**Hand-over after the visit to the pipeline operator**

They run oil and gas stations where a fitter walks the same round several times a shift. They want a wheeled explosion-proof inspection robot to do it. It stops at gauges, valves and pumps, takes visible and thermal pictures by night and in rain, warns of flammable gas ahead of and behind it, and lets the control room speak to staff.

- Volume: 60 a year.
- Area: zone 1, gas group IIB, certified to IEC 60079. IP66, outdoors, air from 5 to 40 °C.
- Power: 48 V on board, 300 W on average, 5.5 hours between charges. Their docks have wireless charging plates for 48 V and 10 A, centred 200 mm above the ground.
- Paths: concrete, with ramps of up to 15 degrees. It travels at 1 m/s on the flat and straddles cable covers 35 mm high. They will let us prepare the paths.
- Room: gates are 800 mm wide. It must turn round in a 1.2 m aisle and pass below pipes at 1,150 mm.
- View: all round, up to 80 degrees upward, and 45 degrees down to either side.
- Mass: 320 kg at most, the limit of their service van's tail lift. A dead robot gets lifted, not towed.
- Service: by station fitters with hand tools and a 500 kg hoist. Staff need an emergency stop within reach.
- Money: they expect to pay about 80,000 euros. Our works cost has to stay below 30,000 euros, and at this volume no large tooling pays.

We build it as a general machine maker: foundries, moulders, board assemblers and platers near by, and our own machining, fabrication, printing and paint shops.

The designer's answer:

**Keeping an explosion in**

Zone 1 decides the body. I can keep gas out with a purged case, or let gas in and contain the explosion. Purging needs a gas bottle on board and stops the robot whenever pressure drops, so I choose flameproof rooms. For group IIB that means a 15 bar type test and long, close gaps at every joint and shaft.

15 bar is hard on flat walls. A hull 406 wide and 770 long gives room for battery, drives and electronics. An unsupported 6 mm floor spanning 394 mm would see 1.5 × 394² / 12 × 6 / 6² = 3,230 MPa. Even in S460, plain plate would have to be 16 mm, and 1.01 m² of that weighs 127 kg. Walls of 6 mm, ends of 8 mm and ribs come to roughly 71 kg. Some 56 kg more would break the 320 kg limit, so I rib the hull.

Five cross ribs leave at most 134 mm clear in floor and sides. A clamped strip of that span still shows about 370 MPa at its edge, and one in the 8 mm front plate, whose own ribs stand 208 mm apart, about 510. Real plates are held on all four sides: I estimate 350 in them and, with corners of 20 mm beside the flange's tie, a local peak of 450 in that notch. S355 would yield there. Plates, ribs and flange are therefore S460, the folded tub in its cold-forming grade S460MC. That bears 460 MPa, and 440 in the thicker flange. The corners beside the tie have a radius of 28 mm. The peak at such a shoulder falls with about the third root of the radius; I count on the fifth root only, which leaves 450 × (20 / 28)^0.2 = 421. That is thin, and the pressure test has to settle it.

A cast hull would need a large pattern, which 60 a year doesn't repay, so the hull is laser-cut, folded and welded. Welding distorts it more than a flame path allows. I therefore stress-relieve it, then machine the flange and the four axle seats in one fixture, with stock left for that.

The lid is milled from aluminium plate, 19 mm with nine ribs of 30 mm, about 22 kg. The same section in steel would add 42 kg and take the robot to 332. Pressure inside the seal line lifts it with 0.362 × 0.736 m² × 1.5 MPa = 400 kN, or 10 kN for each of 40 M10 screws. Preload and prying bring the worst screw to an estimated 45 kN, against 48 of proof load in class 10.9.

**Turning in the aisle**

A steered axle with this wheelbase of 438 mm and 35 degrees of lock turns about a point 626 mm away. Its outer front wheel then runs on a circle of more than 2 m. Skid steering turns on the spot: the furthest corner, on the shelf under the obstacle sensor, swings at 538 mm, a circle of 1.08 m.

The pieces add up to about 290 kg. I enter that in the specification and size for it, or 2,845 N. A 15 degree ramp needs 2,845 × sin 15° × 0.145 / 2 = 53 N m a side, and about 59 with rolling drag. A spot turn at friction 0.55 needs 0.55 × 2,845 × 0.219 / 0.608 × 0.145 = 82 N m. On dry, rough concrete at 0.8 it needs 119.

Four wheel motors would double the motors, reducers and servo drives, and the cost limit argues against that. One 750 W servo motor a side drives the rear axle through a 40:1 right-angle reducer: 2.39 × 40 × 0.92 = 88 N m rated, 150 at peak. The reducer is rated at 130. At 75 rpm a 290 mm tyre runs at 1.14 m/s.

An 08B chain inside the hull takes the front axle along. Even all 150 N m through it is 3.9 kN at a 38.6 mm radius, against a breaking load near 18. A shoe takes up 20 mm of slack. The reducer rides on its axle, held by an arm whose foot sits 278 mm away between rubber rings, at 540 N.

Each axle runs in a flanged cartridge with two 6205 bearings and a bronze flame sleeve that carries no load. With half the robot on one wheel, a skid pushes sideways with 1.14 kN at 145 mm. With the wheel's load added, that gives about 140 MPa in the hub's keyway. Its notch can triple the full section's 115 to 345, against some 450 that quenched and tempered 42CrMo4 bears in reversed bending. Tyres are solid and antistatic, pressed onto turned aluminium rims on a steel band 0.25 mm tight. A worn one has to be slit off.

**A head that looks all round**

Fixed cameras would need one explosion-proof housing for each direction. Instead two barrels, zoom camera right and thermal left, sit on either side of one column. That balances them about the pan axis. The column turns on a fixed hollow spindle, and a slip ring makes the pan endless.

Twenty-five kilograms at 163 mm is 0.66 kg m². Reaching 90 degrees/s in half a second takes 2.1 N m, and the pan gives 8.5, which leaves room for the barrels' own length, the column and the seal. I estimate the cameras' tilt unbalance at 3.7 N m, with light bezels and solid rear caps. A self-locking worm motor through 21:63 teeth gives 10, and holds without power or brake. A pin in a slot ends the tilt at 93 degrees each way.

Barrels, caps and lamps are turned stainless tube and bar with screwed closures, each with an O-ring and a lock screw. For night there are a white and an infrared lamp, and for rain a wiper on the zoom camera's window.

Most pieces come from plate, tube and bar. The gas detector bodies are different: three a robot makes 180 a year, alike but for one lug on the front one, and their spouts and lugs would waste much bar, so they are investment-cast.

**Finding the way, power and leads**

A flameproof scanning laser for mapping would take a large share of 30,000 euros. The paths may be prepared, so the robot follows a magnetic strip, reads tags at its stops and at both ends of each ramp, and carries only a simple obstacle sensor in front and an ultrasonic one behind. It backs onto the dock, with its receiver centred at 200 mm.

5.5 h × 300 W is 1,650 Wh. A 48 V, 40 Ah iron phosphate pack holds 1,920. Instruments and computer draw about 56 W, and rolling at full speed about 140.

Outside leads run in 16 mm braided conduit or through barrier glands. A potted bushing parts hull from head, and the camera leads pass through the hollow tilt shafts. Two stop buttons are wired in series, and either cuts the head's motors at once. The wheels slow at 0.15 g, which takes 0.8 s, and then the brakes close.

If the power fails, the brakes close at once. At 1 m/s down a ramp that could lift the robot's centre of gravity by 51 mm, and tipping takes 20. From the ramp's tag on, the controller therefore keeps it to 0.5 m/s downhill, which can lift it by 0.5² / (2 × 9.81) = 0.013 m, or 13 mm.

**Building and opening it**

Chain guides and cartridges go into the hull first, then sprockets, chains, reducers, battery and electronics tray. The head is built aside and screwed to the lid. Lid and head weigh some 80 kg and hang level from four handles. If only two of them carry, each foot holds 196 N, and the 18 × 3 mm strip, an arch held at both feet, bends in its middle to about 196 × 20 / 27 = 145 MPa, against 205 for its stainless steel. With loudspeaker, gas detectors and stands left on, as in service, the lid is some 11 kg heavier, and the strip sees 165.

No hand goes under a lid that only hangs. Four M10 rods, 320 mm long, come in the robot's kit. They are screwed through the lid into the flange and guide the lid: in front through its corner holes, behind through the side holes next to the corners, since the rear gas detectors' conduit unions stand over the corners themselves. A slotted tube of 250 mm, pushed on to each rod from outside, carries it while the leads are plugged in, and the hoist stays hooked on. Loudspeaker, gas detectors and wheels come last. To open the hull, a fitter undoes the four conduits, with their leads, that join the lid's instruments to the hull, then 40 screws, and needs the hoist and the kit's rods and tubes.

**Against the brief**

- Zone 1, IIB: to be tested. The notch stands at an estimated 421 MPa against 440. Hull and lid screws have little reserve.
- IP66, and air up to 40 °C: to be tested. If all 300 W left through 1.4 m² of hull at 8 W/m²K, the wall would run 27 K above the air. At 40 °C that is 67, and iron phosphate cells bear about 60 in use and 45 in charging. The heat that stays in the hull has to be worked out before the test, and cooling fins added if the cells get hotter than that.
- 5.5 hours: met at 300 W with a new pack, 1,650 of 1,920 Wh. Age and cold may take 14% at most, so its capacity at 5 °C and the age at which it must be changed are still to be worked out. The average itself is to be tested.
- Dock: met, 48 V, 10 A, 200 mm.
- 1 m/s: met, 1.14.
- 15 degree ramp: met on torque, 59 N m of 88. With its short wheelbase and high head the robot tips forward at about 33 degrees. Downhill it keeps to 0.5 m/s, so that a power failure, which closes the brakes at once, lifts it by 13 mm at most of the 20 that tip it. To be tested.
- Gate: met, 700 mm. Aisle: met, 1.08 m, though on rough, dry concrete the turn takes more than the rated torque for a moment.
- Headroom: met, 984 mm at the antenna and 1,005 as a lamp swings past the top.
- Cable covers: met on new tyres. The lowest conduit elbow is 44 mm above the ground, 9 over the covers. The tread is 9 deep too, so tyres have to be changed well before it is gone.
- Mass: 290 kg of 320 by estimate, but without the safety-rated sensors. It isn't shown until they are chosen and the robot is weighed. An even lift puts 711 N on each of the four handles; an uneven one, on two of them, puts 711 N on each leg. Bar of 15 mm would then see 269 MPa, over the 235 of S235. The handles are 22 mm bar, which sees 711 × 122 / 1,045 = 83, and they lie 2 mm below the flange.
- View: met. The pan is endless, the tilt reaches 93 degrees against 80 up and 45 down, and at 45 down to the side the line of sight clears the handles by 49 mm. The 20 mm antenna rod crosses the picture at the front left. Forward and steeply down, deck and instruments block it, so the robot turns its side to low targets.
- Pictures at night and in rain, gas warning at both ends, speech: to be tested. The thermal camera's window has no wiper and needs one if drops spoil its picture, and without a microphone staff can't answer through the robot.
- Service: met with hand tools and hoist, which lifts 290 kg of its 500, except for worn tyres. Those need a press, so the operator has to be asked to keep spare wheels, and this stays open until they agree.
- Emergency stop: missed in height. With one button, at the rear right of the deck, someone at the front left would have to walk round to it, so a second stands at the front left. Both are 454 mm above the ground, and from any point of the robot's edge the nearer one is at most 515 mm in. ISO 13850 recommends a height of 600 to 1,700 mm, so both have to move up, on to posts outside the head's swing.
- Works cost: not costed. Two drive motors, strip guidance and the absence of large tooling serve it.

**Still to be done**

Stopping for people: missed, and it holds up the release. Neither the obstacle sensor nor the ultrasonic one is safety-rated. I have to find safety-rated sensors that see people across the full 700 mm, as far off as the 0.44 m it takes to brake and 1.14 m more for each second of response, and to cost the whole robot with them, against the 30,000 euros. The model doesn't have them yet, nor the posts for the stop buttons.

design.py (build123d, millimetres) builds the pieces and their assembly, and ends with product, the parts list, where each made piece names the folder of its shop programs. Its other words: bodies: what moves as one, the first standing still; joins: how the copies of a body hold; joints: a tree, each at 0 in the pose drawn; stops: copies that meet at the end of a range; couples: gears, screws, belts and cables; rolls: how it runs on the floor; cables: drawn only; order: each copy with the way it comes from, and how far; show: about six seconds of the product at work; along: threaded on before the wire is fixed; planet: wheels on a carrier; yearly: how many are made in a year; spec: the ratings, loads, sizes and flows of such a product; drives: what moves each axis; tools: tool points with their payload; unit: two parts of one bought reducer or screw. Part 1 of 5:

FILE: design.py
"""Wheeled flameproof inspection robot: skid-steered steel hull, pan-tilt head with two cameras, gas detectors.

x to the right, y to the rear, z up; the origin is on the floor between the wheels.
"""
import math

from build123d import *


PITCH = {3: 0.5, 4: 0.7, 5: 0.8, 6: 1, 8: 1.25, 10: 1.5}  # ISO 261 coarse
CLEAR = {3: 3.4, 4: 4.5, 5: 5.5, 6: 6.6, 8: 9, 10: 11}  # ISO 273 medium
FINE = 1.5  # pitch of all entry threads
ENTRY, ENTRY_L = 20, 15  # M20 x 1.5 cable entries, EN 60423
LEAD = 0.5  # lead-in chamfer
EDGE_BREAK, SHEET_BREAK = 0.5, 0.3  # pieces too large or too fine to tumble have their cut edges broken: on the mill or the lathe, and folded sheet with the brush
SLIP = 0.04  # play of spigots and keyed seats
FLAME_GAP = 0.12  # play of the column on its turret, within IEC 60079-1 for group IIB
WELD_GAP = 0.2  # play of a boss in the hole that it is welded into
CAP_PITCH, RELIEF, RELIEF_DEEP, RING_CORD = 2, 4, 2.4, 3  # caps and spigots have a relief that holds an O-ring, squeezed 18 to 20%
LAND, MOUTH = 2, (0.8, 2.2)  # a cap's relief stands off its shoulder, and a 20 degree mouth leads the O-ring in
MOUTH_PLAY = 0.1  # a screwed closure's plain mouth is wider than its thread, so that the spigot's crests and lands pass it
SEAL_L = LAND + RELIEF
LOCK_RIB, LOCK_W, LOCK_DEEP = 1.5, 3.5, 1.4  # between O-ring and thread each screwed closure has a groove, in which an M3 set screw locks it
PLAIN_L = SEAL_L + LOCK_RIB + LOCK_W
LOCK_AT = PLAIN_L - LOCK_W / 2
MAGNET, MAGNET_HOLE = (4, 3), 4.1  # the marks of the home sensors

# Hull
HULL_W, HULL_L, HULL_Z = 406, 770, 75
WALL, END_T, TUB_R = 6, 8, 8  # with its ribs the hull stays, by estimate, under the yield of S460 in the 15 bar test of IEC 60079-1 for group IIB; the folded tub is S460MC
DECK_W, DECK_L, DECK_R, DECK_Z = 442, 816, 12, 418
LID_T, FLANGE_T, FLANGE_W = 19, 19.5, 45
FLANGE_R, TIE_R = 50, 28  # the corners of the flange's two openings; those by the tie bear the hull's highest stress
JOINT_Z = DECK_Z - LID_T  # the lid's flat flame path
HULL_H = JOINT_Z - FLANGE_T - HULL_Z
FLOOR_Z, SIDE_X, INNER_X, END_Y = HULL_Z + WALL, HULL_W / 2, HULL_W / 2 - WALL, HULL_L / 2
TUB_L = HULL_L - 2 * END_T
BOLT_IN, BOLT_SINK, BOLT_WASHER = 20, 12, (10.5, 20, 2)  # 40 sunk M10 screws, 10.9, set to 30 kN: 45 kN at 15 bar against 48 proof load
BOLT_X, BOLT_Y = DECK_W / 2 - BOLT_IN, DECK_L / 2 - BOLT_IN
LID_BOLTS = [(x * BOLT_X, k * BOLT_Y / 7) for x in (-1, 1) for k in range(-7, 8)] + [(k * BOLT_X / 3, y * BOLT_Y) for y in (-1, 1) for k in range(-2, 3)]
FLANGE_THREAD, BOLT_HEAD_WAY = 13.5, 21
FIXTURE_RODS = [(s * (DECK_W / 2 - 8), y) for s in (-1, 1) for y in (-376, -85, 85, 376)]  # rods beside the walls hold the hull down on the mill
CORD, CORD_IN, GROOVE_W, GROOVE_DEEP = 3, 40, 4, 2.3  # the seal lies at the flange's inner edge; the greased flame path outside it is 37.5 wide, and 12.5 to the screw holes
LID_CORD = (DECK_W - 2 * CORD_IN, DECK_L - 2 * CORD_IN, FLANGE_R + FLANGE_W - CORD_IN)
BUSHING, BASE_RING, LID_LEADS = 32, 125, {4: 7, -4: 5}  # thread of the line bushing and O-ring under the pan base; x and diameter of the leads to the head
LID_RIB, LID_RIB_STEP = (344, 16, 30), 76  # at 15 bar the lid bears 190 MPa; at 10 bar its flame path opens 0.12 at the seal and 0.04 at the screws
TIE_Y, TIE_W = -33, 24  # a tie across the flange keeps the sides from spreading
RIB_T, RIB_Y, OUTER_RIB_T, OUTER_RIB_Y = 15, (-148, 0, 145), 8, (-272, 290)  # the three ribs that the chains pass through are thicker
RIB_TOP, RIB_SEAT_X, RIB_MIDDLE, RIB_WAIST, LIMBER = 140, (62, 78), (45, 106), 120, 16  # the battery stands on the seats of the two front ribs, between their bilges
RIB_X, RIB_R, RIB_LEG_X, RIB_KNEE, OUTER_RIB_KNEE, RIB_TAPER = 142, 38, 176, 215, 180, 45
CHAIN_WAY_W, CHAIN_WAY_Z = 28, (150, 195)  # a round window for the lower run and a slot for the upper pass the connecting link, 12.4 from the middle
END_RIB, FRONT_RIB_X, BACK_RIB_X = (12, 40, JOINT_Z - FLANGE_T - FLOOR_Z), 110, 90  # inside in front; outside behind, where they carry the charging receiver
PAD_L, PAD_W, PAD_T, PAD_HOLES = 140, 30, 8, 100  # welded pads keep screw holes out of the flameproof wall
RAIL_L, RAIL_W, RAIL_T, STRAP_X, BUFFER_X = 190, 30, 10, 30, 80  # cross bars on the floor, for the battery's strap and the torque arms
RAIL_Z = FLOOR_Z + RAIL_T
LEDGE_W, LEDGE_L, LEDGE_T, LEDGE_Y, LEDGE_Z = 50, 30, 8, (40, 330), 258  # four lugs carry the tray
ENTRY_D, ENTRY_H, ENTRY_WAY = 36, 12, 22
SIDE_ENTRIES = [(-1, -312, 266), (1, -296, 262), (1, -296, 222), (-1, 350, 345), (1, 350, 345)]  # side, y, z
BACK_ENTRIES = [(140, 335), (-140, 335), (0, 335), (-30, 94)]  # x, z of main switch, charger's gland, rear sensor and drain
FLOOR_ENTRIES = [(22, 95), (-70, -195)]  # for the rear and the front guide sensor: between the axles, where their leads clear the foot of a ramp
ELBOW_OUT, ELBOW_ARM, GLAND_L, GLAND_WAY = 19, 38, 36, 11
CONDUIT_LEAD, GLAND_LEAD, CHARGER_LEAD = 4, 6, 9  # each entry seals on one round sheathed cable of this diameter

# Wheels and drive; x is measured outward from the centre plane
CHAIN_PITCH, TEETH, LINKS = 12.7, 19, 88  # ISO 606 08B-1
WHEELBASE = (LINKS - TEETH) / 2 * CHAIN_PITCH
CHAIN_R, CHAIN_X, ROLLER, LINK_H = CHAIN_PITCH / 2 / math.sin(math.pi / TEETH), 176, 8.51, 11.8
TYRE_D, TYRE_W, TYRE_X, LUGS = 290, 80, 264, 21
AXLE_Z, AXLE_Y = TYRE_D / 2, WHEELBASE / 2
RIM_D, RIM_LIP_D, RIM_LIP, RIM_WALL, WEB_X, WEB_T = 200, 216, 6, 5, 322, 10
RIM_LEAD, RIM_LEAD_ANGLE, RIM_END_WALL = 3, 20, 4  # the seat is a plain cylinder: the tyre is pressed on from its inner end, up to the lip
BAND_PRESS, BAND_EDGE = 0.25, 1  # interference and chamfer of the tyre's steel band
TYRE_BORE = RIM_D - BAND_PRESS
WHEEL_PLAY = 0.08  # of the hub's spigot in the rim's bore, which closes 0.03 under the band
HUB_X, HUB_L, HUB_D, HUB_FLANGE_D, HUB_FLANGE_T, WHEEL_PCD, WHEEL_BOLTS = 296, 38, 45, 98, 10, 76, 5
AXLE_D, COLLAR_D, KEY_W, KEY_H, KEY_SUNK = 25, 32, 8, 7, 4  # DIN 6885 keys
KEYWAY = AXLE_D / 2 + 3.3
AXLE_END_X, FRONT_AXLE_X = HUB_X + HUB_L - 1, 150
HUB_KEY, SPROCKET_KEY, REDUCER_KEY = (315, 32), (166, 25), (105, 50)  # x of the middle, length
SEAT_D, SEAT_T, SPIGOT_D, CARTRIDGE_PCD, CARTRIDGE_BOLTS = 116, 15, 64, 96, 6
SEAT_THREAD, SEAT_PILOT = 10, 76  # blind, so that the whole wall stands behind each screw; the pilot locates the seat in the wall
CARTRIDGE_D, CARTRIDGE_X, CARTRIDGE_FLANGE = 76, (187, 292), 8
AXLE_BEARING, AXLE_BEARING_X, AXLE_SEAL, AXLE_SEAL_X = (25, 52, 15), (190, 266), (COLLAR_D, 52, 7), 291  # 6205
AXLE_SLEEVE, AXLE_SLEEVE_X = (25.2, 40, 30, 0.08), 232  # bore, outside, length, interference
AXLE_CLIP, AXLE_CLIP_SLOT = (25, 23.9, 1.2), 1.3  # DIN 471: shaft, groove, thickness
WASHER_D, WASHER_T = 40, 5
SPROCKET_T, SPROCKET_L = 7.2, 28  # a spacer between sprocket and circlip sets the chain line
REDUCER_X, REDUCER_W, REDUCER_HUB, REDUCER_PCD, WORM_UP, INPUT_Y, REDUCTION = 99, 85, 92, 85, 50, 80, 40  # size 50 hypoid reducer
REDUCER_PLAY = 0.2  # the reducer lies between a spacer and a washer, which is screwed to the axle's end
REAR_AXLE_X = REDUCER_X - REDUCER_HUB / 2 - REDUCER_PLAY
MOTOR_SQ, MOTOR_L, MOTOR_PILOT, MOTOR_PCD, MOTOR_SHAFT, MOTOR_FLANGE = 80, 165, 70, 90, 19, 8  # 80 frame servo motor
MOTOR_ROTOR, MOTOR_SOCKETS = 42, (95, 122)
ARM_T, ARM_W, ARM_FOOT, ARM_HOLE, ARM_EYE = 4, 84, (39, 44), 16, 56  # the reducer rides on its axle, and an arm keeps it from turning
ARM_DEEP, ARM_FILLET, ARM_NOSE, ARM_BEND = (50, 32), 25, 56, 8  # its depth at root and tip, and its radii: the torque reverses, so its edge has no notch
BUFFER, BUFFER_SET, BUFFER_TUBE = (12.2, 30, 16), 14, (8.4, 12)  # its foot lies between two rubber rings, squeezed to BUFFER_SET on a tube: they give 2 at peak torque
BUFFER_STACK = 2 * BUFFER_SET + ARM_T
SHOE_Y, SHOE_Z, SHOE_L, SHOE_R, SHOE_T, SHOE_HOLES, SHOE_TRAVEL = -55, 215, 64, 40, 22, 36, 45  # set between battery and motor
SHOE_TOP = SHOE_TRAVEL + 12
SADDLE_Y, SADDLE_L, SADDLE_R, SADDLE_LOW = 50, 80, 25, 14  # the shoe presses the upper run down between sprocket and saddle, and takes up 20, 1.8% of the chain
JACK_X, JACK_Z, JACK_LUG = INNER_X - PAD_T - SHOE_T / 2, 286, (30, 30, 10)  # a locked M8 screw stands on the shoe and takes its load
SLIDER, SLIDER_TONGUE, SLIDER_SCREW, CHAIN_PLAY = (44, 12, 20), (20, 4.5, RIB_T + 3), 24, 0.5  # a plastic guide lines each lower window and carries the slack run
CHAIN_LOW, SLIDER_TOP = AXLE_Z - CHAIN_R, -LINK_H / 2 - CHAIN_PLAY

# Battery and electronics
BATTERY, BATTERY_Y, STRAP_T, STRAP_W, STRAP_FOOT, STRAP_PLAY = (280, 250, 205), -205, 3, 90, 32, 0.5
BATTERY_POLES, BATTERY_DATA, POLE_Z, BATTERY_GRIP_X, FOAM, FOAM_GAP = (115, 80), -80, 185, 90, (80, 220, 5), 3.4
RAIL_Y = [BATTERY_Y + k * (BATTERY[1] / 2 + 21) for k in (-1, 1)]
STRAP_H = RIB_TOP + BATTERY[2] + FOAM_GAP - RAIL_Z
TRAY_W, TRAY_Y, TRAY_T, TRAY_X, TRAY_R = 324, (-18, 360), 4, 155, 30
TRAY_Z = LEDGE_Z + TRAY_T
FOOT_T, FOOT_OUT = 3, 16  # the fixing flanges of the bought units
UNITS = {  # name: wide, long, high, places on the tray
    "Servo drive": (76, 116, 36, [(-106, 60), (106, 60)]),
    "Computer": (130, 96, 50, [(-80, 292)]),
    "Radio": (90, 46, 28, [(-100, 188)]),
    "Converter": (90, 46, 32, [(100, 188)]),
    "Contactor": (46, 56, 62, [(42, 292)]),
    "Fuse": (26, 56, 30, [(82, 292)]),
    "Branch fuse": (26, 56, 30, [(2, 292)]),
    "Precharge resistor": (22, 50, 16, [(109, 292)]),
    "Precharge relay": (26, 28, 36, [(135, 320)]),
    "Charge relay": (26, 28, 36, [(135, 258)]),
}
TRAY_SLOTS = [(-20, 178), (20, 178)]
MAIN_BOARD, MAIN_BOARD_Y, BOARD_T, BOARD_EDGE, STANDOFF = (100, 130), 65, 1.6, 4.5, 8
MAIN_SOCKETS = {"supply": (0, 57), "head": (0, -57), "rear": (28, -58), "front guide": (-28, -58), "battery": (-29, 58), "relays": (29, 58)} | {name: (side * 42, 48 - 16 * k) for side, names in (
    (-1, ("computer", "radio", "left gas", "beacon", "left drive", "guide", "speaker")),
    (1, ("stop", "contactor", "right gas", "right drive", "front gas", "obstacle", "reader"))) for k, name in enumerate(names)}

# Mudguards and handles
GUARD_X, GUARD_Z, GUARD_T, GUARD_FLAT, GUARD_SLOPE, GUARD_ANGLE, GUARD_DROP = 350, 323, 3, 176, 58, 32, 36
GUARD_PAD_Z = GUARD_Z - 22
BAR, HANDLE_X, HANDLE_Z, HANDLE_SPAN, HANDLE_LEG, HANDLE_R = 22, 336, 366.5, 160, 41.5, 22  # bent hot; 2 clear of the flange above and of the mudguard below

# Front of the hull
COVER_W, COVER_Z, COVER_OUT, COVER_T, COVER_HOLES, COVER_SCREWS = 246, (108, 343), 41, 2, (42, (178, 317)), (135, 222, 330)
POST_W, POST_OUT, EARTH_Z = 12, 20, 10
SHELF_W, SHELF_L, SHELF_T, SHELF_Z = 122, 150, 6, 350
VISOR_W, VISOR_H, VISOR_L, VISOR_T, VISOR_Y, VISOR_WAY = 104, 57, 104, 4, -483, 29
VISOR_SCREW = (-466, 6)  # y, and height over the shelf
SCANNER, SCANNER_Y, SCANNER_WINDOW, SCANNER_WINDOW_X, SCANNER_HOLES, SCANNER_ENTRY = (VISOR_W - 2 * VISOR_T, 84, 48), -486, (57, 38), 15, (70, 50), (-24, 26)
READER, READER_AT, READER_Y, READER_T = (83, 48, 17), (129, 371), -412, 3
READER_HOLES = [(x * 35, z * 17) for x in (-1, 0, 1) for z in (-1, 1)]
PORT_AT, PORT_D, PORT_L, PORT_MOUTH, PORT_DEEP = (168, 267), 54, 47, 40, 22
ANTENNA_X, ANTENNA_Y, ANTENNA_TOP, ROD_D = -158, -436, 984, 20
SOCKET_D, SOCKET_Z, SOCKET_THREAD, SOCKET_BORE, STUB_D, STUB_Z, STUB_BORE, STUB_SEAT = 48, (237, 316), 36, 24, 30, 267, 22, 16
SOCKET_L = 23  # the base's spigot
SOCKET_PLAIN = PLAIN_L - LAND
MAST_D, MAST_STEP, MAST_TOP, MAST_NECK, MAST_FLATS, MAST_FLAT_Z, MAST_TURN = 51, 380, 454, 38, 46, (15, 38), -25
BULKHEAD, N_THREAD, N_PITCH, N_Z = 16, 15.875, 25.4 / 24, (16, 26)  # the bulkhead socket's stud, and its 5/8-24 UNEF thread to IEC 61169-16, type N
CHARGER, CHARGER_Z, CHARGER_HOLES = (220, 150, 28), 200, 100
GUIDE, SONAR_D, SONAR_L, UNDER_HEAD = (165, 30, 22), 30, 28, 14  # the guide sensors under the floor, and the rear sensor
GUIDE_Y = (AXLE_Y, -260)  # the robot steers by the one that leads: ahead of the front axle on patrol, under the rear axle into its dock

# On the deck
STAND_T, STAND_FOOT, STAND_Y, REAR_STAND_Y, REAR_STAND_X = 4, 36, -306, 360, 117
STAND_FEET, REAR_STAND_FEET, FOOT_HOLE = (-130, -76, 104, 148), (-40, 40), 22
SPEAKER_AT, SPEAKER_SQ, SPEAKER_R, SPEAKER_DEEP, SPEAKER_WALL, SPEAKER_HOLES = (-69, 563), 178, 14, 41, 6, 128
FACE_T, PILLOW_D, PILLOW_H, DOME_D, DOME_H, DOME_R, HORN_D = 10, 150, 5, 132, 24, 12, 110
GRILLE, GRILLE_HOLE, DIMPLE = ((14, 8), (26, 12), (38, 16), (51, 16)), 4.5, (5, 1)  # ring radius, holes
LOBE_D, LOBE_PCD, LOBE_BLEND, FRONT_EDGES = 28, 176, 24, (4, 3)
DRIVER_PCD, SPEAKER_ENTRY, GRILLE_T = 122, (10, 22), 4
SPEAKER_ROOM, SPEAKER_RING = 136, 163  # a flameproof room: between it and the O-ring's groove lies a flame path of 13
ARRESTOR_WALL, ARRESTOR_Z = 3, (20, 28)  # a sintered disc in a sleeve, cemented into the horn, parts the room from the grille
HORN_L = FACE_T + PILLOW_H + DOME_H - GRILLE_T
DETECTOR_AT, REAR_DETECTOR_Z = (112, 573), 628
DRUM_D, DRUM_H, DRUM_THREAD, DRUM_BORE, DRUM_FLOOR, EAR_T, SPOUT_WAY = 74, 43, 58, 56.4, 6, 6, 8
SPOUT_D, SPOUT_OUT, SPOUT_UP, SPOUT_Z, NECK_D, NECK_OUT = 30, 53, 22, 21, 32, 58
DETECTOR_HOLES = [(-18, 44), (18, 44), (-31, -42), (31, -42)]
DIAL_D, DIAL_H, DIAL_WINDOW, DIAL_GLASS, DIAL_SPIGOT, DISPLAY_UP = 76, 16, 37, (44, 6), 16, 17
DIAL_LOCK, NOTCHES, NOTCH_D, NOTCH_PCD, NOTCH_DEEP = (66, 45), 6, 8, 78, 12  # the cover screws on by its notches, and a set screw locks it
PEG, PEG_SPAN, PEG_DEEP = 4, 20, 3  # two pegs clock the transmitter
GRIP_X, GRIP_Y, GRIP_HOLES, GRIP_W, GRIP_H, GRIP_T = 181, -222, 124, 18, 32, 3
REAR_GRIP, STOPS_AT = (36, 240), ((130, 278), (-130, -178))  # with two more handles behind the head the lid hangs level; the stop buttons, rear right and front left
BEACON_AT, BEACON_D, BEACON_H, BEACON_THREAD = (-166, 280), 47, 78, 16

# Pan
PAN_Y, PAN_POSE, TILT_Z, TOP_Z = 50, -17, 787, 978
COLUMN_D, COLUMN_WALL, COLUMN_Z, CAP_THREAD, THREAD_L = 150, 7, (643, 943), 140, 27
THREAD_BORE, SPANNER_HOLE = 2.1, (5, 6)  # an inner thread is bored so much under its size; pin spanner holes in the caps
FOOT_D, FOOT_WAY, FOOT_H, FOOT_PCD, FOOT_BOLTS, BASE_WALL, BASE_TOP = 200, 120, 9.5, 176, 6, 4, (617, 633)
SIDE_BOSS_D, SIDE_BOSS_Z, SIDE_BOSS_X = 30, 477, (66, 118)
SPINDLE_FLANGE, SPINDLE_PCD, SPINDLE_PILOT, SPINDLE_BORE, SPINDLE_RING_Z, SPINDLE_TOP = (88, 10), 74, 60, 22.5, 627, 710
TURRET_Z, TURRET_SPIGOT, TURRET_HUB, TURRET_GAP = (635, 673, 690), 139, 78, 0.3
RING_T, RING_BORE, RING_NOTCH, COLUMN_PCD, COLUMN_BOLTS = 8, 110, 40, 124, 8  # a ring welded in the column is screwed to the turret: 2.9 kN a screw at 15 bar
RING_SEAT, RING_BEVEL = 137, 3  # the ring is welded in its bevel before the column is bored for the turret
PAN_SEAL, PAN_SEAL_Z, PAN_BEARING, PAN_BEARING_Z = (55, 72, 8), 636, (50, 65, 7), (646, 683)  # 6810
PAN_SLEEVE, PAN_SLEEVE_Z = (50.2, 58, 26, 0.09), 655
PAN_MODULE, PAN_TEETH, PAN_SEAT, PAN_WHEEL_H, PAN_KEY = 1, (20, 60), 40, 14, (5, 5, 12)
PAN_CLIP, PAN_CLIP_SLOT = (40, 37.5, 1.75), 1.85  # DIN 471
PAN_CENTRES = PAN_MODULE * sum(PAN_TEETH) / 2
PLATE_D, PLATE_EAR, PLATE_T, PLATE_Z, PLATE_WAY, SPACER_R, SPACER_ANGLES = 108, 38, 4, 713, 42, 47, (30, 150, 270)  # the play of its screws sets the mesh
PAN_MOTOR_PCD, SLIP_RING_PCD, PAN_MARK, SENSOR_R = 28, 31, 25.2, 26.5
BACKLASH = {"Pan": 0.02, "Tilt": 0.05}  # off each gear's teeth; the pan mesh has 0.08 degrees of play

# Tilt; the head's frame has its origin where the two axes cross
CAMERA_X, BOSS_D, BOSS_X, SHAFT_D, SHAFT_BORE, SHAFT_COLLAR, SHAFT_X = 163, 42, (60, 100), 20, 11, 34, (30, 101, 113)
BOSS_SPIGOT, BOSS_SEAT_X = 38, 71.5  # each boss stands on a spot face
TILT_BEARING, TILT_BEARING_X, TILT_SEAL, TILT_SLEEVE = (20, 32, 7), 85.5, (22, 32, 7), (20.2, 26, 25, 0.06)  # 6804
LINK_D, LINK_BODY, LINK_L, LINK_SCREW_X, LINK_WINDOW, LINK_WINDOW_X, FLAT = 32, 38, 117, 53, (28, 16), 14, 1
TILT_MODULE, TILT_TEETH, TILT_GEAR_X, GEAR_W = 1.5, (21, 63), -29, 10
TILT_CENTRES = TILT_MODULE * sum(TILT_TEETH) / 2
GEARS = {  # module, teeth, width, bore, hub diameter and length, set screw
    "Pan wheel": (PAN_MODULE, PAN_TEETH[1], GEAR_W, PAN_SEAT, 54, PAN_WHEEL_H - GEAR_W, None),
    "Pan pinion": (PAN_MODULE, PAN_TEETH[0], GEAR_W + 2, 8, 16, 7, 3),
    "Tilt wheel": (TILT_MODULE, TILT_TEETH[1], GEAR_W, LINK_D, 46, 10, 6),
    "Tilt pinion": (TILT_MODULE, TILT_TEETH[0], GEAR_W, 8, 20, 8, 4),
}
FRAME_X, FRAME_T, FRAME_Y, FRAME_Z, FRAME_SCREWS = -16.5, 8, (-48, 25), (-48, 120), (-40, -20, 18)  # the frame holds motor and link at the gears' centres
JOURNAL, FRAME_SLEEVE, END_PLAY, MOTOR_BOSS = 34, (34.1, 39, 12.2, 0.05), 0.2, 13  # the sleeve's bore closes as it is pressed in
TILT_STOP, STOP_PIN, STOP_R, STOP_SLOT = 93, (6, 18), 38, (7, 5)  # a pin in the wheel runs in a slot of the frame
TOP_PLATE_T, EAR_W, EAR_Y, MOTOR_WAY, COLUMN_LUG, COLUMN_LUG_Y = 3, 20, 66, 35, (24, 8), (53, 60)  # the frame hangs from a plate on two lugs
WORM_MOTOR_HOLES = [(y, z) for y in (-15, 15) for z in (-13, 35)]
HEAD_BOARD, HEAD_BOARD_WAY, TILT_MARK = (96, 76), 36, 28  # the board lies under the cap, with its sockets up
HEAD_SOCKETS = {"thermal": (-26, -32), "zoom": (-7, -32), "infrared": (9, -32), "white": (19, -32), "wiper": (29, -32), "supply": (-22, 31), "network": (8, 32),
                "pan": (-42, 13), "tilt": (-42, -11), "pan home": (43, -10), "tilt home": (43, 12)}

# Cameras, lamps and wiper; along the barrel from the tilt axis
BARREL_D, BARREL_BORE, BARREL_THREAD, BARREL_Y, BEZEL_H, BACK_H = 114.3, 106.3, 110, (-140, 116), 22, 16  # tube 114.3 x 4, bored for its threads
BEZEL_HOLLOW, WEIGHT_D, WEIGHT_L = 98, 104, 10  # light bezels and solid rear caps balance the cameras
FRONT_Y, BARREL_LOCKS = BARREL_Y[0] - BEZEL_H, (BARREL_Y[0] + LOCK_AT, BARREL_Y[1] - LOCK_AT)
WINDOW_D, WINDOW_RIM, WINDOW_LIP, WINDOW_T, RING_THREAD, RING_H = 68, 78, 4, 12, 82, 8
SLED_W, SLED_L, SLED_T, SLED_Z, SLED_DROP, SLED_SCREWS, CAMERA_HOLES = 36, 100, 2, -30, 20, (11, -44), (22, 62)
LUG_Y, LUG_W, LUG_T, LUG_TOP = -104, 50, 6, -37
HOOD_T, HOOD_Z, HOOD_TOP, HOOD_EDGE, HOOD_Y = 1.5, 66, 80, (62, 23), (-172, 132)
LAMP_Y, STUD_Y, LAMP_Z, LAMP_POST_D, STUD_D, POST_IN, FOOT_THREAD = -90, 70, 116, 24, 14, 47, 16
FOOT_L, FOOT_PLAY, FOOT_RING, FOOT_GROOVE, WIRE_WAY, WIRE_SEAL_L = 26, 0.1, (13.5, 1.5), (13.6, 3, 2), 7, 6  # groove: floor, from the shoulder, width
FOOT_THREAD_L = 7  # between thread and groove a plain flame path of 14 is left
LAMPS = {"White": (84, 88, 68, 80), "Infrared": (78, 140, 52, 74)}  # outside, body length, window, thread
LAMP_FRONT, LAMP_BEZEL_H, LAMP_THREAD_L, LAMP_GLASS_T, LAMP_LIP = -152, 14, 24, 10, 3
LAMP_GLASS, LAMP_RING_WALL, LAMP_NOSE = {"White": 71, "Infrared": 60}, 2.5, 4  # the glass is cemented in, and a ring backs it against the board's seat
LAMP_BOARD_Z = LAMP_BEZEL_H + LAMP_THREAD_L + LAMP_NOSE
LED_R, LED_COUNT, LED_TURN, LENS_D, LENS_H, IR_STEP = 22.5, 6, 40, 16, 12, 10
LAMP_BOARD_UNDER, INFRARED_WIRES = 2.6, 22
WIPER_Z, POD_D, POD_Z, POD_Y, POD_EDGE = -73, 70, -55, (-158, -15), 1.5
POD_RELIEF, POD_MOTOR_Y, POD_BORE, POD_NECK, POD_WAY_Y, POD_WELD = (3, 22), -100, 22.1, 13, -37, 14  # a strap wrench passes under the bezel
WIPER_SEAL, WIPER_SLEEVE, WIPER_JOURNAL, WIPER_HEAD, WIPER_MOTOR_L = (6, 16, 7), (6.1, 10, 25, 0.04), 6, 12, 54  # its own shaft runs through a flame sleeve
WIPER_SLEEVE_Y = POD_Y[0] + WIPER_SEAL[2]
WIPER_L, WIPER_PARK, WIPER_SWEEP, WIPER_HUB, BLADE_H = 101, 37, 74, 11, 6
WIPER_W, BLADE_SET, WIPER_PIN, WIPER_PIN_R, WIPER_PIN_DEEP = 6, 0.5, (3, 20), 15, 7  # the blade's thin lip presses with 1 N; two pins end the sweep
POD_PLUG, WIPER_SHAFT, WIPER_T, WIPER_HUB_H, WIPER_SCREW_Z = 24, 4, 3, 12.5, 8
WIPER_EYE, BRAZE_GAP, WIPER_HUB_EDGE = 7, 0.1, 0.3  # the sheet arm is brazed on to a turned hub
WIPER_SHAFT_Y, SOCKET_DEEP, SOCKET_SCREW_Y = (POD_Y[0] - 12, POD_MOTOR_Y - 3), 10, POD_MOTOR_Y - 8

DOWN = (Align.CENTER, Align.CENTER, Align.MAX)
UP = (Align.CENTER, Align.CENTER, Align.MIN)


# ---------------------------------------------------------------- sketches and features

def outline(*corners):
    """A face through (x, y) corners. A third number rounds that corner, or chamfers it if negative."""
    points, edges, ends = [Vector(c[:2]) for c in corners], [], []
    for k, (p, corner) in enumerate(zip(points, corners)):
        a, b = (points[k - 1] - p).normalized(), (points[(k + 1) % len(points)] - p).normalized()
        size, half = corner[2] if len(corner) > 2 else 0, math.radians(a.get_angle(b)) / 2
        back = size / math.tan(half) if size > 0 else -size
        ends.append((p + a * back, p + (a + b).normalized() * (size / math.sin(half) - size) if size > 0 else None, p + b * back))
    for (start, middle, end), following in zip(ends, ends[1:] + ends[:1]):
        if middle is not None:
            edges.append(Edge.make_three_point_arc(start, middle, end))
        elif start != end:
            edges.append(Edge.make_line(start, end))
        if end != following[0]:
            edges.append(Edge.make_line(end, following[0]))
    face = Face(Wire(edges))
    return face if face.normal_at().Z > 0 else -face


def section(*corners):
    """Half the section of a round piece about z, from (diameter, z) corners."""
    return Plane.XZ * outline(*[(c[0] / 2, *c[1:]) for c in corners])


def cut_edges(sheet, t):
    """The edges in which the two sides of a folded sheet meet its cut rim."""
    def square(edge):
        a, b = [face.normal_at(edge @ 0.5) for face in sheet.faces() if edge in face.edges()]
        return abs(a.dot(b)) < 0.5
    return [edge for edge in sheet.edges() if abs(edge.length - t) > 1e-3 and square(edge)]


def folded(t, radius, *points):
    """The section of a folded sheet: the points run along one face, and the metal lies to their left."""
    points = [Vector(p) for p in points]
    lefts = [(b - a).normalized().rotate(Axis.Z, 90) for a, b in zip(points, points[1:])]
    near, far = [], []
    for k, p in enumerate(points):
        a, b = lefts[max(k - 1, 0)], lefts[min(k, len(lefts) - 1)]
        q, turn = p + (a + b) * (t / (1 + a.dot(b))), a.cross(b).Z
        near.append((p.X, p.Y, 0 if abs(turn) < 1e-9 else radius + t * (turn > 0)))
        far.append((q.X, q.Y, 0 if abs(turn) < 1e-9 else radius + t * (turn < 0)))
    return outline(*near, *far[::-1])


def gear_outline(module, teeth, backlash):
    """Involute teeth, 20 degrees, with a tooth on +x."""
    pitch, alpha = module * teeth / 2, math.radians(20)
    base, root, tip = pitch * math.cos(alpha), pitch - 1.25 * module, pitch + module - 0.01
    involute = lambda r: math.tan(math.acos(base / r)) - math.acos(base / r)
    half = lambda r: (math.pi * module / 2 - backlash) / (2 * pitch) + involute(pitch) - involute(r)
    low = max(base, root + 0.3 * module)
    flank = [(root, half(low) + 0.22 * module / root), *[(r, half(r)) for r in (low, (low + tip) / 2, tip)]]
    at = lambda r, a: Vector(r * math.cos(a), r * math.sin(a))
    edges = []
    for k in range(teeth):
        a = 2 * math.pi * k / teeth
        up, down = [at(r, a - h) for r, h in flank], [at(r, a + h) for r, h in flank[::-1]]
        edges += [Edge.make_line(*up[:2]), Edge.make_three_point_arc(*up[1:]), Edge.make_line(up[3], down[0]), Edge.make_three_point_arc(*down[:3]),
                  Edge.make_line(*down[2:]), Edge.make_line(down[3], at(root, a + 2 * math.pi / teeth - flank[0][1]))]
    return Face(Wire(edges))


def bore(d, depth):
    """A hole down from each place."""
    Cylinder(d / 2, depth, align=DOWN, mode=Mode.SUBTRACT)


def drilled(d, depth):
    """A blind hole down from each place, with the drill's point."""
    add(Solid.revolve(section((0, 0), (d, 0), (d, -depth), (0, -depth - 0.3 * d)), 360, Axis.Z), mode=Mode.SUBTRACT)


def tapped(d, depth):
    """A blind coarse thread down from each place, with its pilot hole."""
    bore(d, depth)
    bore(round(d - PITCH[d], 1), depth + 1.6 * PITCH[d])


def facing(point, way, x=None):
    """A place at point whose z runs along way."""
    return Plane(point, z_dir=way, x_dir=x or ((1, 0, 0) if abs(way[0]) < 0.5 else (0, 1, 0))).location


def circle(pcd, count, start=0):
    return [(pcd / 2 * math.cos(a), pcd / 2 * math.sin(a)) for a in (math.radians(start + 360 * k / count) for k in range(count))]


def grid(wide, long):
    return [(x * wide / 2, y * long / 2) for x in (-1, 1) for y in (-1, 1)]


def unit_holes(name):
    wide, long = UNITS[name][:2]
    return grid(wide - 16, long + FOOT_OUT) if wide > 60 else [(0, y * (long + FOOT_OUT) / 2) for y in (-1, 1)]


def d_bore(d, turn=0):
    """The section of a motor's shaft, with its flat toward +x."""
    r, flat = d / 2 + 0.01, 3 * d / 8 + 0.01
    ends = [Vector(flat, s * math.sqrt(r ** 2 - flat ** 2)) for s in (1, -1)]
    return Rot(0, 0, turn) * Face(Wire([Edge.make_three_point_arc(ends[0], Vector(-r, 0), ends[1]), Edge.make_line(*ends[::-1])]))


def groove(wide, long, r):
    """A seal groove round this middle line."""
    outer, inner = [outline(*[(x * (wide + k) / 2, y * (long + k) / 2, r + k / 2) for x, y in ((-1, -1), (1, -1), (1, 1), (-1, 1))]) for k in (GROOVE_W, -GROOVE_W)]
    return outer - inner


def relief(d, start):
    """Corners of an O-ring's groove in a diameter d, from start upward."""
    return [(d - 2 * RELIEF_DEEP, start), (d - 2 * RELIEF_DEEP, start + RELIEF)]


def board_holes(size):
    return grid(size[0] - 2 * BOARD_EDGE, size[1] - 2 * BOARD_EDGE)


def lock_groove(d, start):
    """Corners of the set screw's groove in a diameter d, from start upward."""
    return [(d, start), (d - 2 * LOCK_DEEP, start), (d - 2 * LOCK_DEEP, start + LOCK_W), (d, start + LOCK_W)]


def lock_hole(outside, thread, z):
    """The set screw's M3 hole through a tube's wall, on its -x side."""
    with Locations(facing((-outside / 2, 0, z), (-1, 0, 0))):
        bore(3, (outside - thread) / 2 + 1)


def spigot(thread, length, shoulder):
    """Corners of a threaded spigot that stands up from a shoulder, with its grooves for O-ring and set screw."""
    return [(thread, shoulder), (thread, shoulder + LAND), *relief(thread, shoulder + LAND), (thread, shoulder + SEAL_L), *lock_groove(thread, shoulder + PLAIN_L - LOCK_W),
            (thread, shoulder + length, -1.2)]


def lead_in(d, z, inward):
    """Corners of the mouth of a bore d, from its end face at z."""
    return [(d + 2 * MOUTH[0], z), (d, z + inward * MOUTH[1])]


def thread_start(thread, z, inward):
    """Corners where a closure's plain mouth narrows to its thread, which begins at z."""
    return [(thread + MOUTH_PLAY, z - inward * MOUTH_PLAY / 2), (thread, z)]


def closure_mouth(thread, z, inward, plain=PLAIN_L):
    """Corners of the mouth in which a closure's O-ring seals, from its end face at z to its thread."""
    return [*lead_in(thread + MOUTH_PLAY, z, inward), *thread_start(thread, z + inward * plain, inward)]


PAN_BOLTS = [(x, y + PAN_Y) for x, y in circle(FOOT_PCD, FOOT_BOLTS, 30)]
STAND_BOLTS = [(x, STAND_Y + FOOT_HOLE) for x in STAND_FEET] + [(s * REAR_STAND_X + x, REAR_STAND_Y - FOOT_HOLE) for s in (-1, 1) for x in REAR_STAND_FEET]
GRIPS = [(s * x, y) for x, y in ((GRIP_X, GRIP_Y), REAR_GRIP) for s in (-1, 1)]
GRIP_BOLTS = [(x, y + k * GRIP_HOLES / 2) for x, y in GRIPS for k in (-1, 1)]
LID_THREADS = [(PAN_BOLTS, 8, 12.5), (STAND_BOLTS, 6, 11), (GRIP_BOLTS, 5, 11)]  # places, size, depth
LID_ENTRIES = [(BEACON_AT, BEACON_THREAD), *[(place, ENTRY) for place in STOPS_AT], ((0, PAN_Y), BUSHING)]
LID_RIB_Y = [PAN_Y + (k + 0.5) * LID_RIB_STEP for k in range(-5, 4)]
SLIDER_BOLTS = [(s * (CHAIN_X - SLIDER_SCREW), CHAIN_LOW + SLIDER_TOP - SLIDER[1] / 2) for s in (-1, 1)]
RAIL_HOLES = [(s * x, 0) for x in (STRAP_X, BUFFER_X) for s in (-1, 1)]
TRAY_BOLTS = [(s * TRAY_X, y) for s in (-1, 1) for y in LEDGE_Y]
CHARGER_BOLTS = [CHARGER_Z - FLOOR_Z + k * CHARGER_HOLES / 2 for k in (-1, 1)]
UNIT_BOLTS = [(x + u, y + v) for name, unit in UNITS.items() for x, y in unit[3] for u, v in unit_holes(name)]
WAY_PILOT = 8  # the end plates are screwed down on the mill through these holes, which are then opened
FRONT_WAYS, BACK_WAYS = [(*PORT_AT, ENTRY_WAY), (ANTENNA_X, STUB_Z, ENTRY)], [(x, z, ENTRY_WAY) for x, z in BACK_ENTRIES]
MAIN_BOARD_BOLTS = [(x, y + MAIN_BOARD_Y) for x, y in board_holes(MAIN_BOARD)]
COLUMN_SCREWS = circle(COLUMN_PCD, COLUMN_BOLTS, 180 / COLUMN_BOLTS)
FRAME_BOLTS = [(FRAME_X - FRAME_T / 2, y) for y in FRAME_SCREWS]
LUG_BOLTS = [(0, s * COLUMN_LUG_Y[1]) for s in (-1, 1)]
DIAL_SCREW = circle(DIAL_LOCK[0], 1, DIAL_LOCK[1])
SPACERS = [circle(2 * SPACER_R, 1, a)[0] for a in SPACER_ANGLES]
WIPER_PAST = math.degrees(math.asin((WIPER_W + WIPER_PIN[0]) / 2 / WIPER_PIN_R))
WIPER_PINS = [(x, y - WIPER_Z) for a in (-WIPER_PAST, WIPER_SWEEP + WIPER_PAST) for x, y in circle(2 * WIPER_PIN_R, 1, 270 - WIPER_PARK + a)]
BASE_GROOVE, SPEAKER_GROOVE = [(d + CORD, d + CORD, (d + CORD) / 2) for d in (BASE_RING, SPEAKER_RING)]


# ---------------------------------------------------------------- hull: one weldment

def make_hull_tub():
    with BuildPart() as tub:
        extrude(Plane.XZ * folded(WALL, TUB_R, (-SIDE_X, HULL_H), (-SIDE_X, 0), (SIDE_X, 0), (SIDE_X, HULL_H)), TUB_L / 2, both=True)
        with Locations(*[facing((s * SIDE_X, e * AXLE_Y, AXLE_Z - HULL_Z), (s, 0, 0)) for s in (-1, 1) for e in (-1, 1)]):
            bore(SEAT_PILOT + 2 * WELD_GAP, WALL)
        with Locations(*[facing((s * SIDE_X, y, z - HULL_Z), (s, 0, 0)) for s, y, z in SIDE_ENTRIES], *[Pos(x, y, WALL) for x, y in FLOOR_ENTRIES]):
            bore(ENTRY_WAY, WALL)
    return tub.part


def end_plate(ways, outer=None):
    """outer is the level of the face that looks out of the hull, whose free edges are broken; without it, this is the blank."""
    with BuildPart() as plate:
        extrude(outline((-SIDE_X, HULL_H), (-SIDE_X, 0, TUB_R + WALL), (SIDE_X, 0, TUB_R + WALL), (SIDE_X, HULL_H)), END_T)
        if outer is not None:
            chamfer(plate.edges().filter_by_position(Axis.Z, outer, outer).sort_by(Axis.Y)[:-1], EDGE_BREAK)
        for x, z, d in ways:
            with Locations((x, z - HULL_Z, END_T)):
                bore(d, END_T)
    return plate.part


def make_hull_front():
    return end_plate(FRONT_WAYS, END_T)


def make_hull_back():
    return end_plate(BACK_WAYS, 0)


def flange_frame():
    x, inner = DECK_W / 2 - FLANGE_W, DECK_L / 2 - FLANGE_W
    with BuildSketch(mode=Mode.PRIVATE) as frame:
        RectangleRounded(DECK_W, DECK_L, DECK_R)
        for s in (-1, 1):
            end, tie = s * inner, TIE_Y + s * TIE_W / 2
            add(outline((-x, tie, TIE_R), (x, tie, TIE_R), (x, end, FLANGE_R), (-x, end, FLANGE_R)), mode=Mode.SUBTRACT)
    return frame.sketch


def make_hull_flange():
    with BuildPart() as flange:
        extrude(flange_frame(), FLANGE_T)
        chamfer([edge for face in flange.faces().filter_by(Axis.Z) for edge in face.outer_wire().edges()], EDGE_BREAK)
        extrude(Pos(0, 0, FLANGE_T) * groove(*LID_CORD), -GROOVE_DEEP, mode=Mode.SUBTRACT)
        with Locations(*[(x, y, FLANGE_T) for x, y in LID_BOLTS]):
            tapped(10, FLANGE_THREAD)
        with Locations(*[(x, y, FLANGE_T) for x, y in FIXTURE_RODS]):
            bore(CLEAR[6], FLANGE_T)
    return flange.part


def rib_outline(knee, *middle):
    """A frame across floor and sides, deepest at its bilges, with a limber hole; y is the height above the ground"""
    top, seat = JOINT_Z - FLANGE_T, RIB_SEAT_X[1]
    half = [*middle, (seat, RIB_TOP, 4), (seat + 12, RIB_WAIST, 6), (RIB_X, RIB_WAIST, RIB_R), (RIB_X, knee, 20), (RIB_LEG_X, knee + RIB_TAPER, 20), (RIB_LEG_X, top), (INNER_X, top),
            (INNER_X, FLOOR_Z, TUB_R)]
    with BuildSketch(mode=Mode.PRIVATE) as frame:
        add(outline(*half, *[(-x, *rest) for x, *rest in half[::-1]]))
        with Locations((0, FLOOR_Z)):
            Circle(LIMBER / 2, mode=Mode.SUBTRACT)
    return frame.sketch


def make_hull_rib():
    low, high = CHAIN_WAY_Z
    with BuildPart() as rib:
        with BuildSketch():
            add(rib_outline(RIB_KNEE, (*RIB_MIDDLE, 10), (RIB_SEAT_X[0], RIB_TOP, 4)))
            with Locations(*[(s * CHAIN_X, (low + high) / 2) for s in (-1, 1)]):
                SlotOverall(high - low, CHAIN_WAY_W, rotation=90, mode=Mode.SUBTRACT)
            with Locations(*[(s * CHAIN_X, CHAIN_LOW) for s in (-1, 1)]):
                Circle(CHAIN_WAY_W / 2, mode=Mode.SUBTRACT)
            with Locations(*SLIDER_BOLTS):
                Circle(5 / 2, mode=Mode.SUBTRACT)
        extrude(amount=RIB_T)
    return rib.part


def make_outer_rib():
    with BuildPart() as rib:
        extrude(rib_outline(OUTER_RIB_KNEE), OUTER_RIB_T)
    return rib.part


def make_end_rib():
    with BuildPart() as rib:
        Box(*END_RIB, align=(Align.CENTER, Align.MIN, Align.MIN))
        with Locations(*[facing((0, END_RIB[1], z), (0, 1, 0)) for z in CHARGER_BOLTS]):
            tapped(6, 8)
    return rib.part


def make_lid():
    """Milled from aluminium plate, with ribs underneath; it is hoisted by its four handles with the head on it, some 80 kg"""
    with BuildPart() as lid:
        with BuildSketch():
            RectangleRounded(DECK_W, DECK_L, DECK_R)
        extrude(amount=LID_T)
        chamfer(lid.edges().filter_by(Plane.XY), EDGE_BREAK)
        with BuildSketch():
            with Locations(*[(0, y) for y in LID_RIB_Y]):
                SlotOverall(*LID_RIB[:2])  # round ends pass the flange's corners
        extrude(amount=-LID_RIB[2])
        with BuildSketch(Plane((0, PAN_Y, LID_T))):
            Circle(BASE_GROOVE[2] + GROOVE_W / 2)
            Circle(BASE_GROOVE[2] - GROOVE_W / 2, mode=Mode.SUBTRACT)
        extrude(amount=-GROOVE_DEEP, mode=Mode.SUBTRACT)
        with Locations(*[(x, y, LID_T) for x, y in LID_BOLTS]):
            bore(CLEAR[10], LID_T)
            bore(BOLT_HEAD_WAY, BOLT_SINK)
            Cone(BOLT_HEAD_WAY / 2, BOLT_HEAD_WAY / 2 + EDGE_BREAK, EDGE_BREAK, align=DOWN, mode=Mode.SUBTRACT)
        for places, d, depth in LID_THREADS:
            with Locations(*[(x, y, LID_T) for x, y in places]):
                tapped(d, depth)
        for place, d in LID_ENTRIES:
            with Locations((*place, LID_T)):
                bore(d, LID_T)
    return lid.part


def weld_pad(holes):
    with BuildPart() as pad:
        with BuildSketch():
            RectangleRounded(holes + PAD_L - PAD_HOLES, PAD_W, 4)
            with GridLocations(holes, 0, 2, 1):
                Circle(6 / 2, mode=Mode.SUBTRACT)
        extrude(amount=PAD_T)
    return pad.part


def make_pad():
    return weld_pad(PAD_HOLES)


def make_shoe_pad():
    return weld_pad(SHOE_HOLES)


def make_floor_rail():
    with BuildPart() as rail:
        Box(RAIL_L, RAIL_W, RAIL_T, align=UP)
        with Locations(*[(x, y, RAIL_T) for x, y in RAIL_HOLES]):
            bore(8, RAIL_T)
    return rail.part


def make_ledge():
    with BuildPart() as ledge:
        Box(LEDGE_W, LEDGE_L, LEDGE_T, align=(Align.MAX, Align.CENTER, Align.MAX))
        with Locations((TRAY_X - INNER_X, 0)):
            bore(6, LEDGE_T)
    return ledge.part

def make_jack_lug():
    with BuildPart() as lug:
        Box(*JACK_LUG, align=(Align.MAX, Align.CENTER, Align.MIN))
        with Locations((JACK_X - INNER_X, 0, JACK_LUG[2])):
            bore(8, JACK_LUG[2])
    return lug.part


def axle_seat_section(stock=0):
    inside, face = SPIGOT_D - 2 * stock, SEAT_T + stock
    return section((inside, -WALL), (SEAT_PILOT, -WALL, -LEAD), (SEAT_PILOT, 0), (SEAT_D, 0), (SEAT_D, face), (inside, face, -1))


def make_axle_seat():
    with BuildPart() as seat:
        revolve(axle_seat_section(), Axis.Z)
        with Locations(*[(x, y, SEAT_T) for x, y in circle(CARTRIDGE_PCD, CARTRIDGE_BOLTS, 30)]):
            tapped(8, SEAT_THREAD)
    return seat.part


def make_entry_boss():
    with BuildPart() as boss:
        revolve(section((ENTRY, 0), (ENTRY_D, 0), (ENTRY_D, ENTRY_H, -1), (ENTRY, ENTRY_H)), Axis.Z)
    return boss.part


def make_front_port():
    with BuildPart() as port:
        floor = PORT_L - PORT_DEEP
        revolve(section((ENTRY, 0), (PORT_D, 0), (PORT_D, PORT_L, -1), (PORT_MOUTH, PORT_L, -1), (PORT_MOUTH, floor), (ENTRY, floor)), Axis.Z)
    return port.part


def make_antenna_stub():
    long = -ANTENNA_Y - END_Y - STUB_SEAT
    with BuildPart() as stub:
        revolve(section((STUB_BORE, 0), (STUB_D, 0), (STUB_D, long, -LEAD), (STUB_BORE, long, -LEAD)), Axis.Z)
    return stub.part


def make_antenna_socket():
    high = SOCKET_Z[1] - SOCKET_Z[0]
    end = high - SOCKET_L - 2
    with BuildPart() as socket:
        revolve(section((0, 0), (SOCKET_D, 0, -1.5), (SOCKET_D, high, -LEAD), (SOCKET_THREAD + MOUTH_PLAY, high, -1), *thread_start(SOCKET_THREAD, high - SOCKET_PLAIN, -1),
                        (SOCKET_THREAD, end), (SOCKET_THREAD - 1.6, end), (SOCKET_THREAD - 1.6, end - 6), (SOCKET_BORE, end - 6), (SOCKET_BORE, 14), (0, 14)), Axis.Z)
        lock_hole(SOCKET_D, SOCKET_THREAD, high - SOCKET_PLAIN + LOCK_W / 2)
        with Locations(facing((0, SOCKET_D / 2, STUB_Z - SOCKET_Z[0]), (0, 1, 0))):
            bore(STUB_D + WELD_GAP, SOCKET_D / 2 - STUB_SEAT)
            bore(STUB_BORE, SOCKET_D / 2)
    return socket.part


def make_cover_post():
    high = COVER_Z[1] - HULL_Z
    with BuildPart() as post:
        Box(POST_W, POST_OUT, high, align=(Align.CENTER, Align.CENTER, Align.MIN))
        with Locations(*[facing((POST_W / 2, 0, z - HULL_Z), (1, 0, 0)) for z in COVER_SCREWS]):
            bore(5, POST_W)
        with Locations(facing((0, -POST_OUT / 2, EARTH_Z), (0, -1, 0))):
            bore(6, POST_OUT)  # for the strap that leads static to the ground
    return post.part


def make_shelf():
    with BuildPart() as shelf:
        extrude(outline((-SHELF_W / 2, 0), (-SHELF_W / 2, -SHELF_L, 3), (SHELF_W / 2, -SHELF_L, 3), (SHELF_W / 2, 0)), -SHELF_T)
        with Locations(*[(x, y + SCANNER_Y + END_Y) for x, y in grid(*SCANNER_HOLES)]):
            bore(CLEAR[6], SHELF_T)
    return shelf.part


def make_visor():
    with BuildPart() as visor:
        half = VISOR_W / 2
        extrude(Plane.XZ * folded(VISOR_T, VISOR_T, (half, 0), (half, VISOR_H), (-half, VISOR_H), (-half, 0)), VISOR_L / 2, both=True)
        with Locations(facing((half, SCANNER_Y + SCANNER_ENTRY[0] - VISOR_Y, SCANNER_ENTRY[1]), (1, 0, 0))):
            bore(VISOR_WAY, VISOR_T)  # the conduit's union seats on the sensor itself
        with Locations(*[facing((s * half, VISOR_SCREW[0] - VISOR_Y, VISOR_SCREW[1]), (s, 0, 0)) for s in (-1, 1)]):
            bore(CLEAR[4], VISOR_T)
    return visor.part


def make_reader_bracket():
    out, low = -READER_Y - END_Y, SHELF_Z - SHELF_T - READER_AT[1]
    with BuildPart() as bracket:
        extrude(Plane.YZ * folded(READER_T, READER_T, (0, READER[1] / 2), (0, low), (out, low)), READER[0] / 2, both=True)
        with Locations(*[facing((x, 0, z), (0, -1, 0)) for x, z in READER_HOLES]):
            bore(3, READER_T)
    return bracket.part


def make_handle():
    out, half = HANDLE_X - SIDE_X - BAR / 2, HANDLE_SPAN / 2
    with BuildPart() as handle:
        with BuildLine() as path:
            FilletPolyline((0, -half, -HANDLE_LEG), (0, -half, 0), (out, -half, 0), (out, half, 0), (0, half, 0), (0, half, -HANDLE_LEG), radius=HANDLE_R)
        with BuildSketch(Plane((0, -half, -HANDLE_LEG))):
            Circle(BAR / 2)
        sweep(path=path.wire())
    return handle.part


# ---------------------------------------------------------------- sheet metal that is screwed on

def make_mudguard():
    half, wide = GUARD_FLAT / 2, GUARD_X - SIDE_X - PAD_T
    run, drop = GUARD_SLOPE * math.cos(math.radians(GUARD_ANGLE)), GUARD_SLOPE * math.sin(math.radians(GUARD_ANGLE))
    with BuildPart() as guard:
        extrude(Plane.YZ * folded(GUARD_T, GUARD_T, (half + run, -drop), (half, 0), (-half, 0), (-half - run, -drop)), wide, dir=(1, 0, 0))
        fillet([e for e in guard.edges().group_by(Axis.X)[-1] if abs(e.length - GUARD_T) < 1e-3], 10)
        with Locations((0, 0, -GUARD_T)):
            Box(6 * GUARD_T, PAD_L + 2 * GUARD_T, 3 * GUARD_T, mode=Mode.SUBTRACT)  # reliefs beside the flange
        extrude(Plane.XZ * folded(GUARD_T, GUARD_T, (4 * GUARD_T, 0), (0, 0), (0, -GUARD_DROP)), PAD_L / 2, both=True)
        with Locations(*[facing((0, k * PAD_HOLES / 2, GUARD_PAD_Z - GUARD_Z), (-1, 0, 0)) for k in (-1, 1)]):
            bore(CLEAR[6], GUARD_T)
    return guard.part


def make_front_cover():
    half, back = COVER_W / 2, COVER_OUT - 2
    with BuildPart() as cover:
        extrude(folded(COVER_T, COVER_T, (-half, back), (-half, 0), (half, 0), (half, back)), COVER_Z[1] - COVER_Z[0])
        with Locations(*[facing((s * COVER_HOLES[0], 0, z - COVER_Z[0]), (0, -1, 0)) for s in (-1, 1) for z in COVER_HOLES[1]]):
            bore(8, COVER_T)
        with Locations(*[facing((s * half, COVER_OUT - POST_OUT / 2, z - COVER_Z[0]), (s, 0, 0)) for s in (-1, 1) for z in COVER_SCREWS]):
            bore(CLEAR[5], COVER_T)
    return cover.part


def stand(shape, feet, holes, threads, edge=0):
    """An upright in the plane y = 0 with its feet folded toward +y; threads take the detector."""
    with BuildPart() as upright:
        extrude(Plane.XZ * shape, STAND_T)
        for x0, x1, _ in feet:
            extrude(Plane.YZ.offset(x0) * folded(STAND_T, STAND_T, (-STAND_T, 4 * STAND_T), (-STAND_T, 0), (STAND_FOOT, 0)), x1 - x0, dir=(1, 0, 0))
        if edge:
            chamfer(cut_edges(upright.part, STAND_T), edge)
        with Locations(*[(x, FOOT_HOLE, STAND_T) for _, _, screws in feet for x in screws]):
            bore(CLEAR[6], STAND_T)
        for places, d in ((holes, CLEAR[6]), (threads, 4)):
            for x, z in places:
                with Locations(facing((x, 0, z - DECK_Z), (0, 1, 0))):
                    bore(d, STAND_T)
    return upright.part


def make_front_stand(edge=SHEET_BREAK):
    left, right, gap, notch, saddle, tops = -152, 170, (10, 57), 11, 67, (225, 205)
    shape = outline((left, notch), (right, notch), (right, tops[1], -18), (gap[1], tops[1], -18), (gap[1], saddle, 4), (gap[0], saddle, 4), (gap[0], tops[0], 6), (left, tops[0], 6))
    return stand(shape, [(left, -56, STAND_FEET[:2]), (84, right, STAND_FEET[2:])], [(x + SPEAKER_AT[0], z + SPEAKER_AT[1]) for x, z in grid(SPEAKER_HOLES, SPEAKER_HOLES)],
                 [(x + DETECTOR_AT[0], z + DETECTOR_AT[1]) for x, z in DETECTOR_HOLES], edge)


def make_rear_stand():
    low, wide, step, half, top = 11, 64, 131, 57, REAR_DETECTOR_Z - DECK_Z + 32
    shape = outline((-wide, low), (wide, low), (wide, step, 2), (half, step, 2), (half, top, -24), (-half, top, -24), (-half, step, 2), (-wide, step, 2))
    return stand(shape, [(-wide, wide, REAR_STAND_FEET)], [], [(x, z + REAR_DETECTOR_Z) for x, z in DETECTOR_HOLES[2:]])


def make_lid_handle():
    end, foot, top = GRIP_HOLES / 2 + 9, GRIP_HOLES / 2 - 14, GRIP_HOLES / 2 - 28
    with BuildPart() as grip:
        extrude(Plane.YZ * folded(GRIP_T, 4, (-end, 0), (-foot, 0), (-top, GRIP_H - GRIP_T), (top, GRIP_H - GRIP_T), (foot, 0), (end, 0)), GRIP_W / 2, both=True)
        with Locations(*[(0, k * GRIP_HOLES / 2, GRIP_T) for k in (-1, 1)]):
            bore(CLEAR[5], GRIP_T)
    return grip.part


def torque_bracket(side):
    """The arm lies against the reducer's inner face, x = 0, and reaches forward from the axle, y = 0; z is the height above the ground."""
    half, (out, wide), foot, seat = ARM_W / 2, ARM_FOOT, RAIL_Y[1] - AXLE_Y, RAIL_Z + BUFFER_SET + ARM_T
    low, over, tip, ankle = AXLE_Z - half, RIB_TOP + 5, foot - BUFFER[1] / 2, seat + ARM_BEND + 1
    high, nose = [over + deep for deep in ARM_DEEP]
    with BuildPart() as bracket:
        extrude(Plane.YZ * outline((half, low, 12), (half, high, 20), (-half, high), (tip, nose, ARM_NOSE), (tip, ankle), (tip + wide, ankle), (tip + wide, over, ARM_FILLET),
                                   (-half, over, ARM_FILLET), (-half, low, 12)), ARM_T, dir=(-1, 0, 0))
        extrude(Plane.XZ.offset(-tip) * folded(ARM_T, ARM_BEND, (out, seat), (0, seat), (0, ankle)), wide, dir=(0, 1, 0))
        with Locations(facing((0, 0, AXLE_Z), (1, 0, 0))):
            bore(ARM_EYE, ARM_T)
            with Locations(*circle(REDUCER_PCD, 4, 45)):
                bore(CLEAR[8], ARM_T)
        with Locations((BUFFER_X - REDUCER_X + REDUCER_W / 2, foot, seat)):
            bore(ARM_HOLE, ARM_T)
        if side < 0:
            mirror(about=Plane.YZ, mode=Mode.REPLACE)
    return bracket.part


def make_left_torque_bracket():
    return torque_bracket(-1)


def make_right_torque_bracket():
    return torque_bracket(1)


def make_battery_strap():
    half, end = BATTERY[1] / 2 + STRAP_PLAY, BATTERY[1] / 2 + STRAP_FOOT
    with BuildPart() as strap:
        extrude(Plane.YZ * folded(STRAP_T, STRAP_T, (-end, 0), (-half, 0), (-half, STRAP_H), (half, STRAP_H), (half, 0), (end, 0)), STRAP_W / 2, both=True)
        with Locations(*[(s * STRAP_X, y - BATTERY_Y, STRAP_T) for s in (-1, 1) for y in RAIL_Y]):
            bore(CLEAR[8], STRAP_T)
    return strap.part
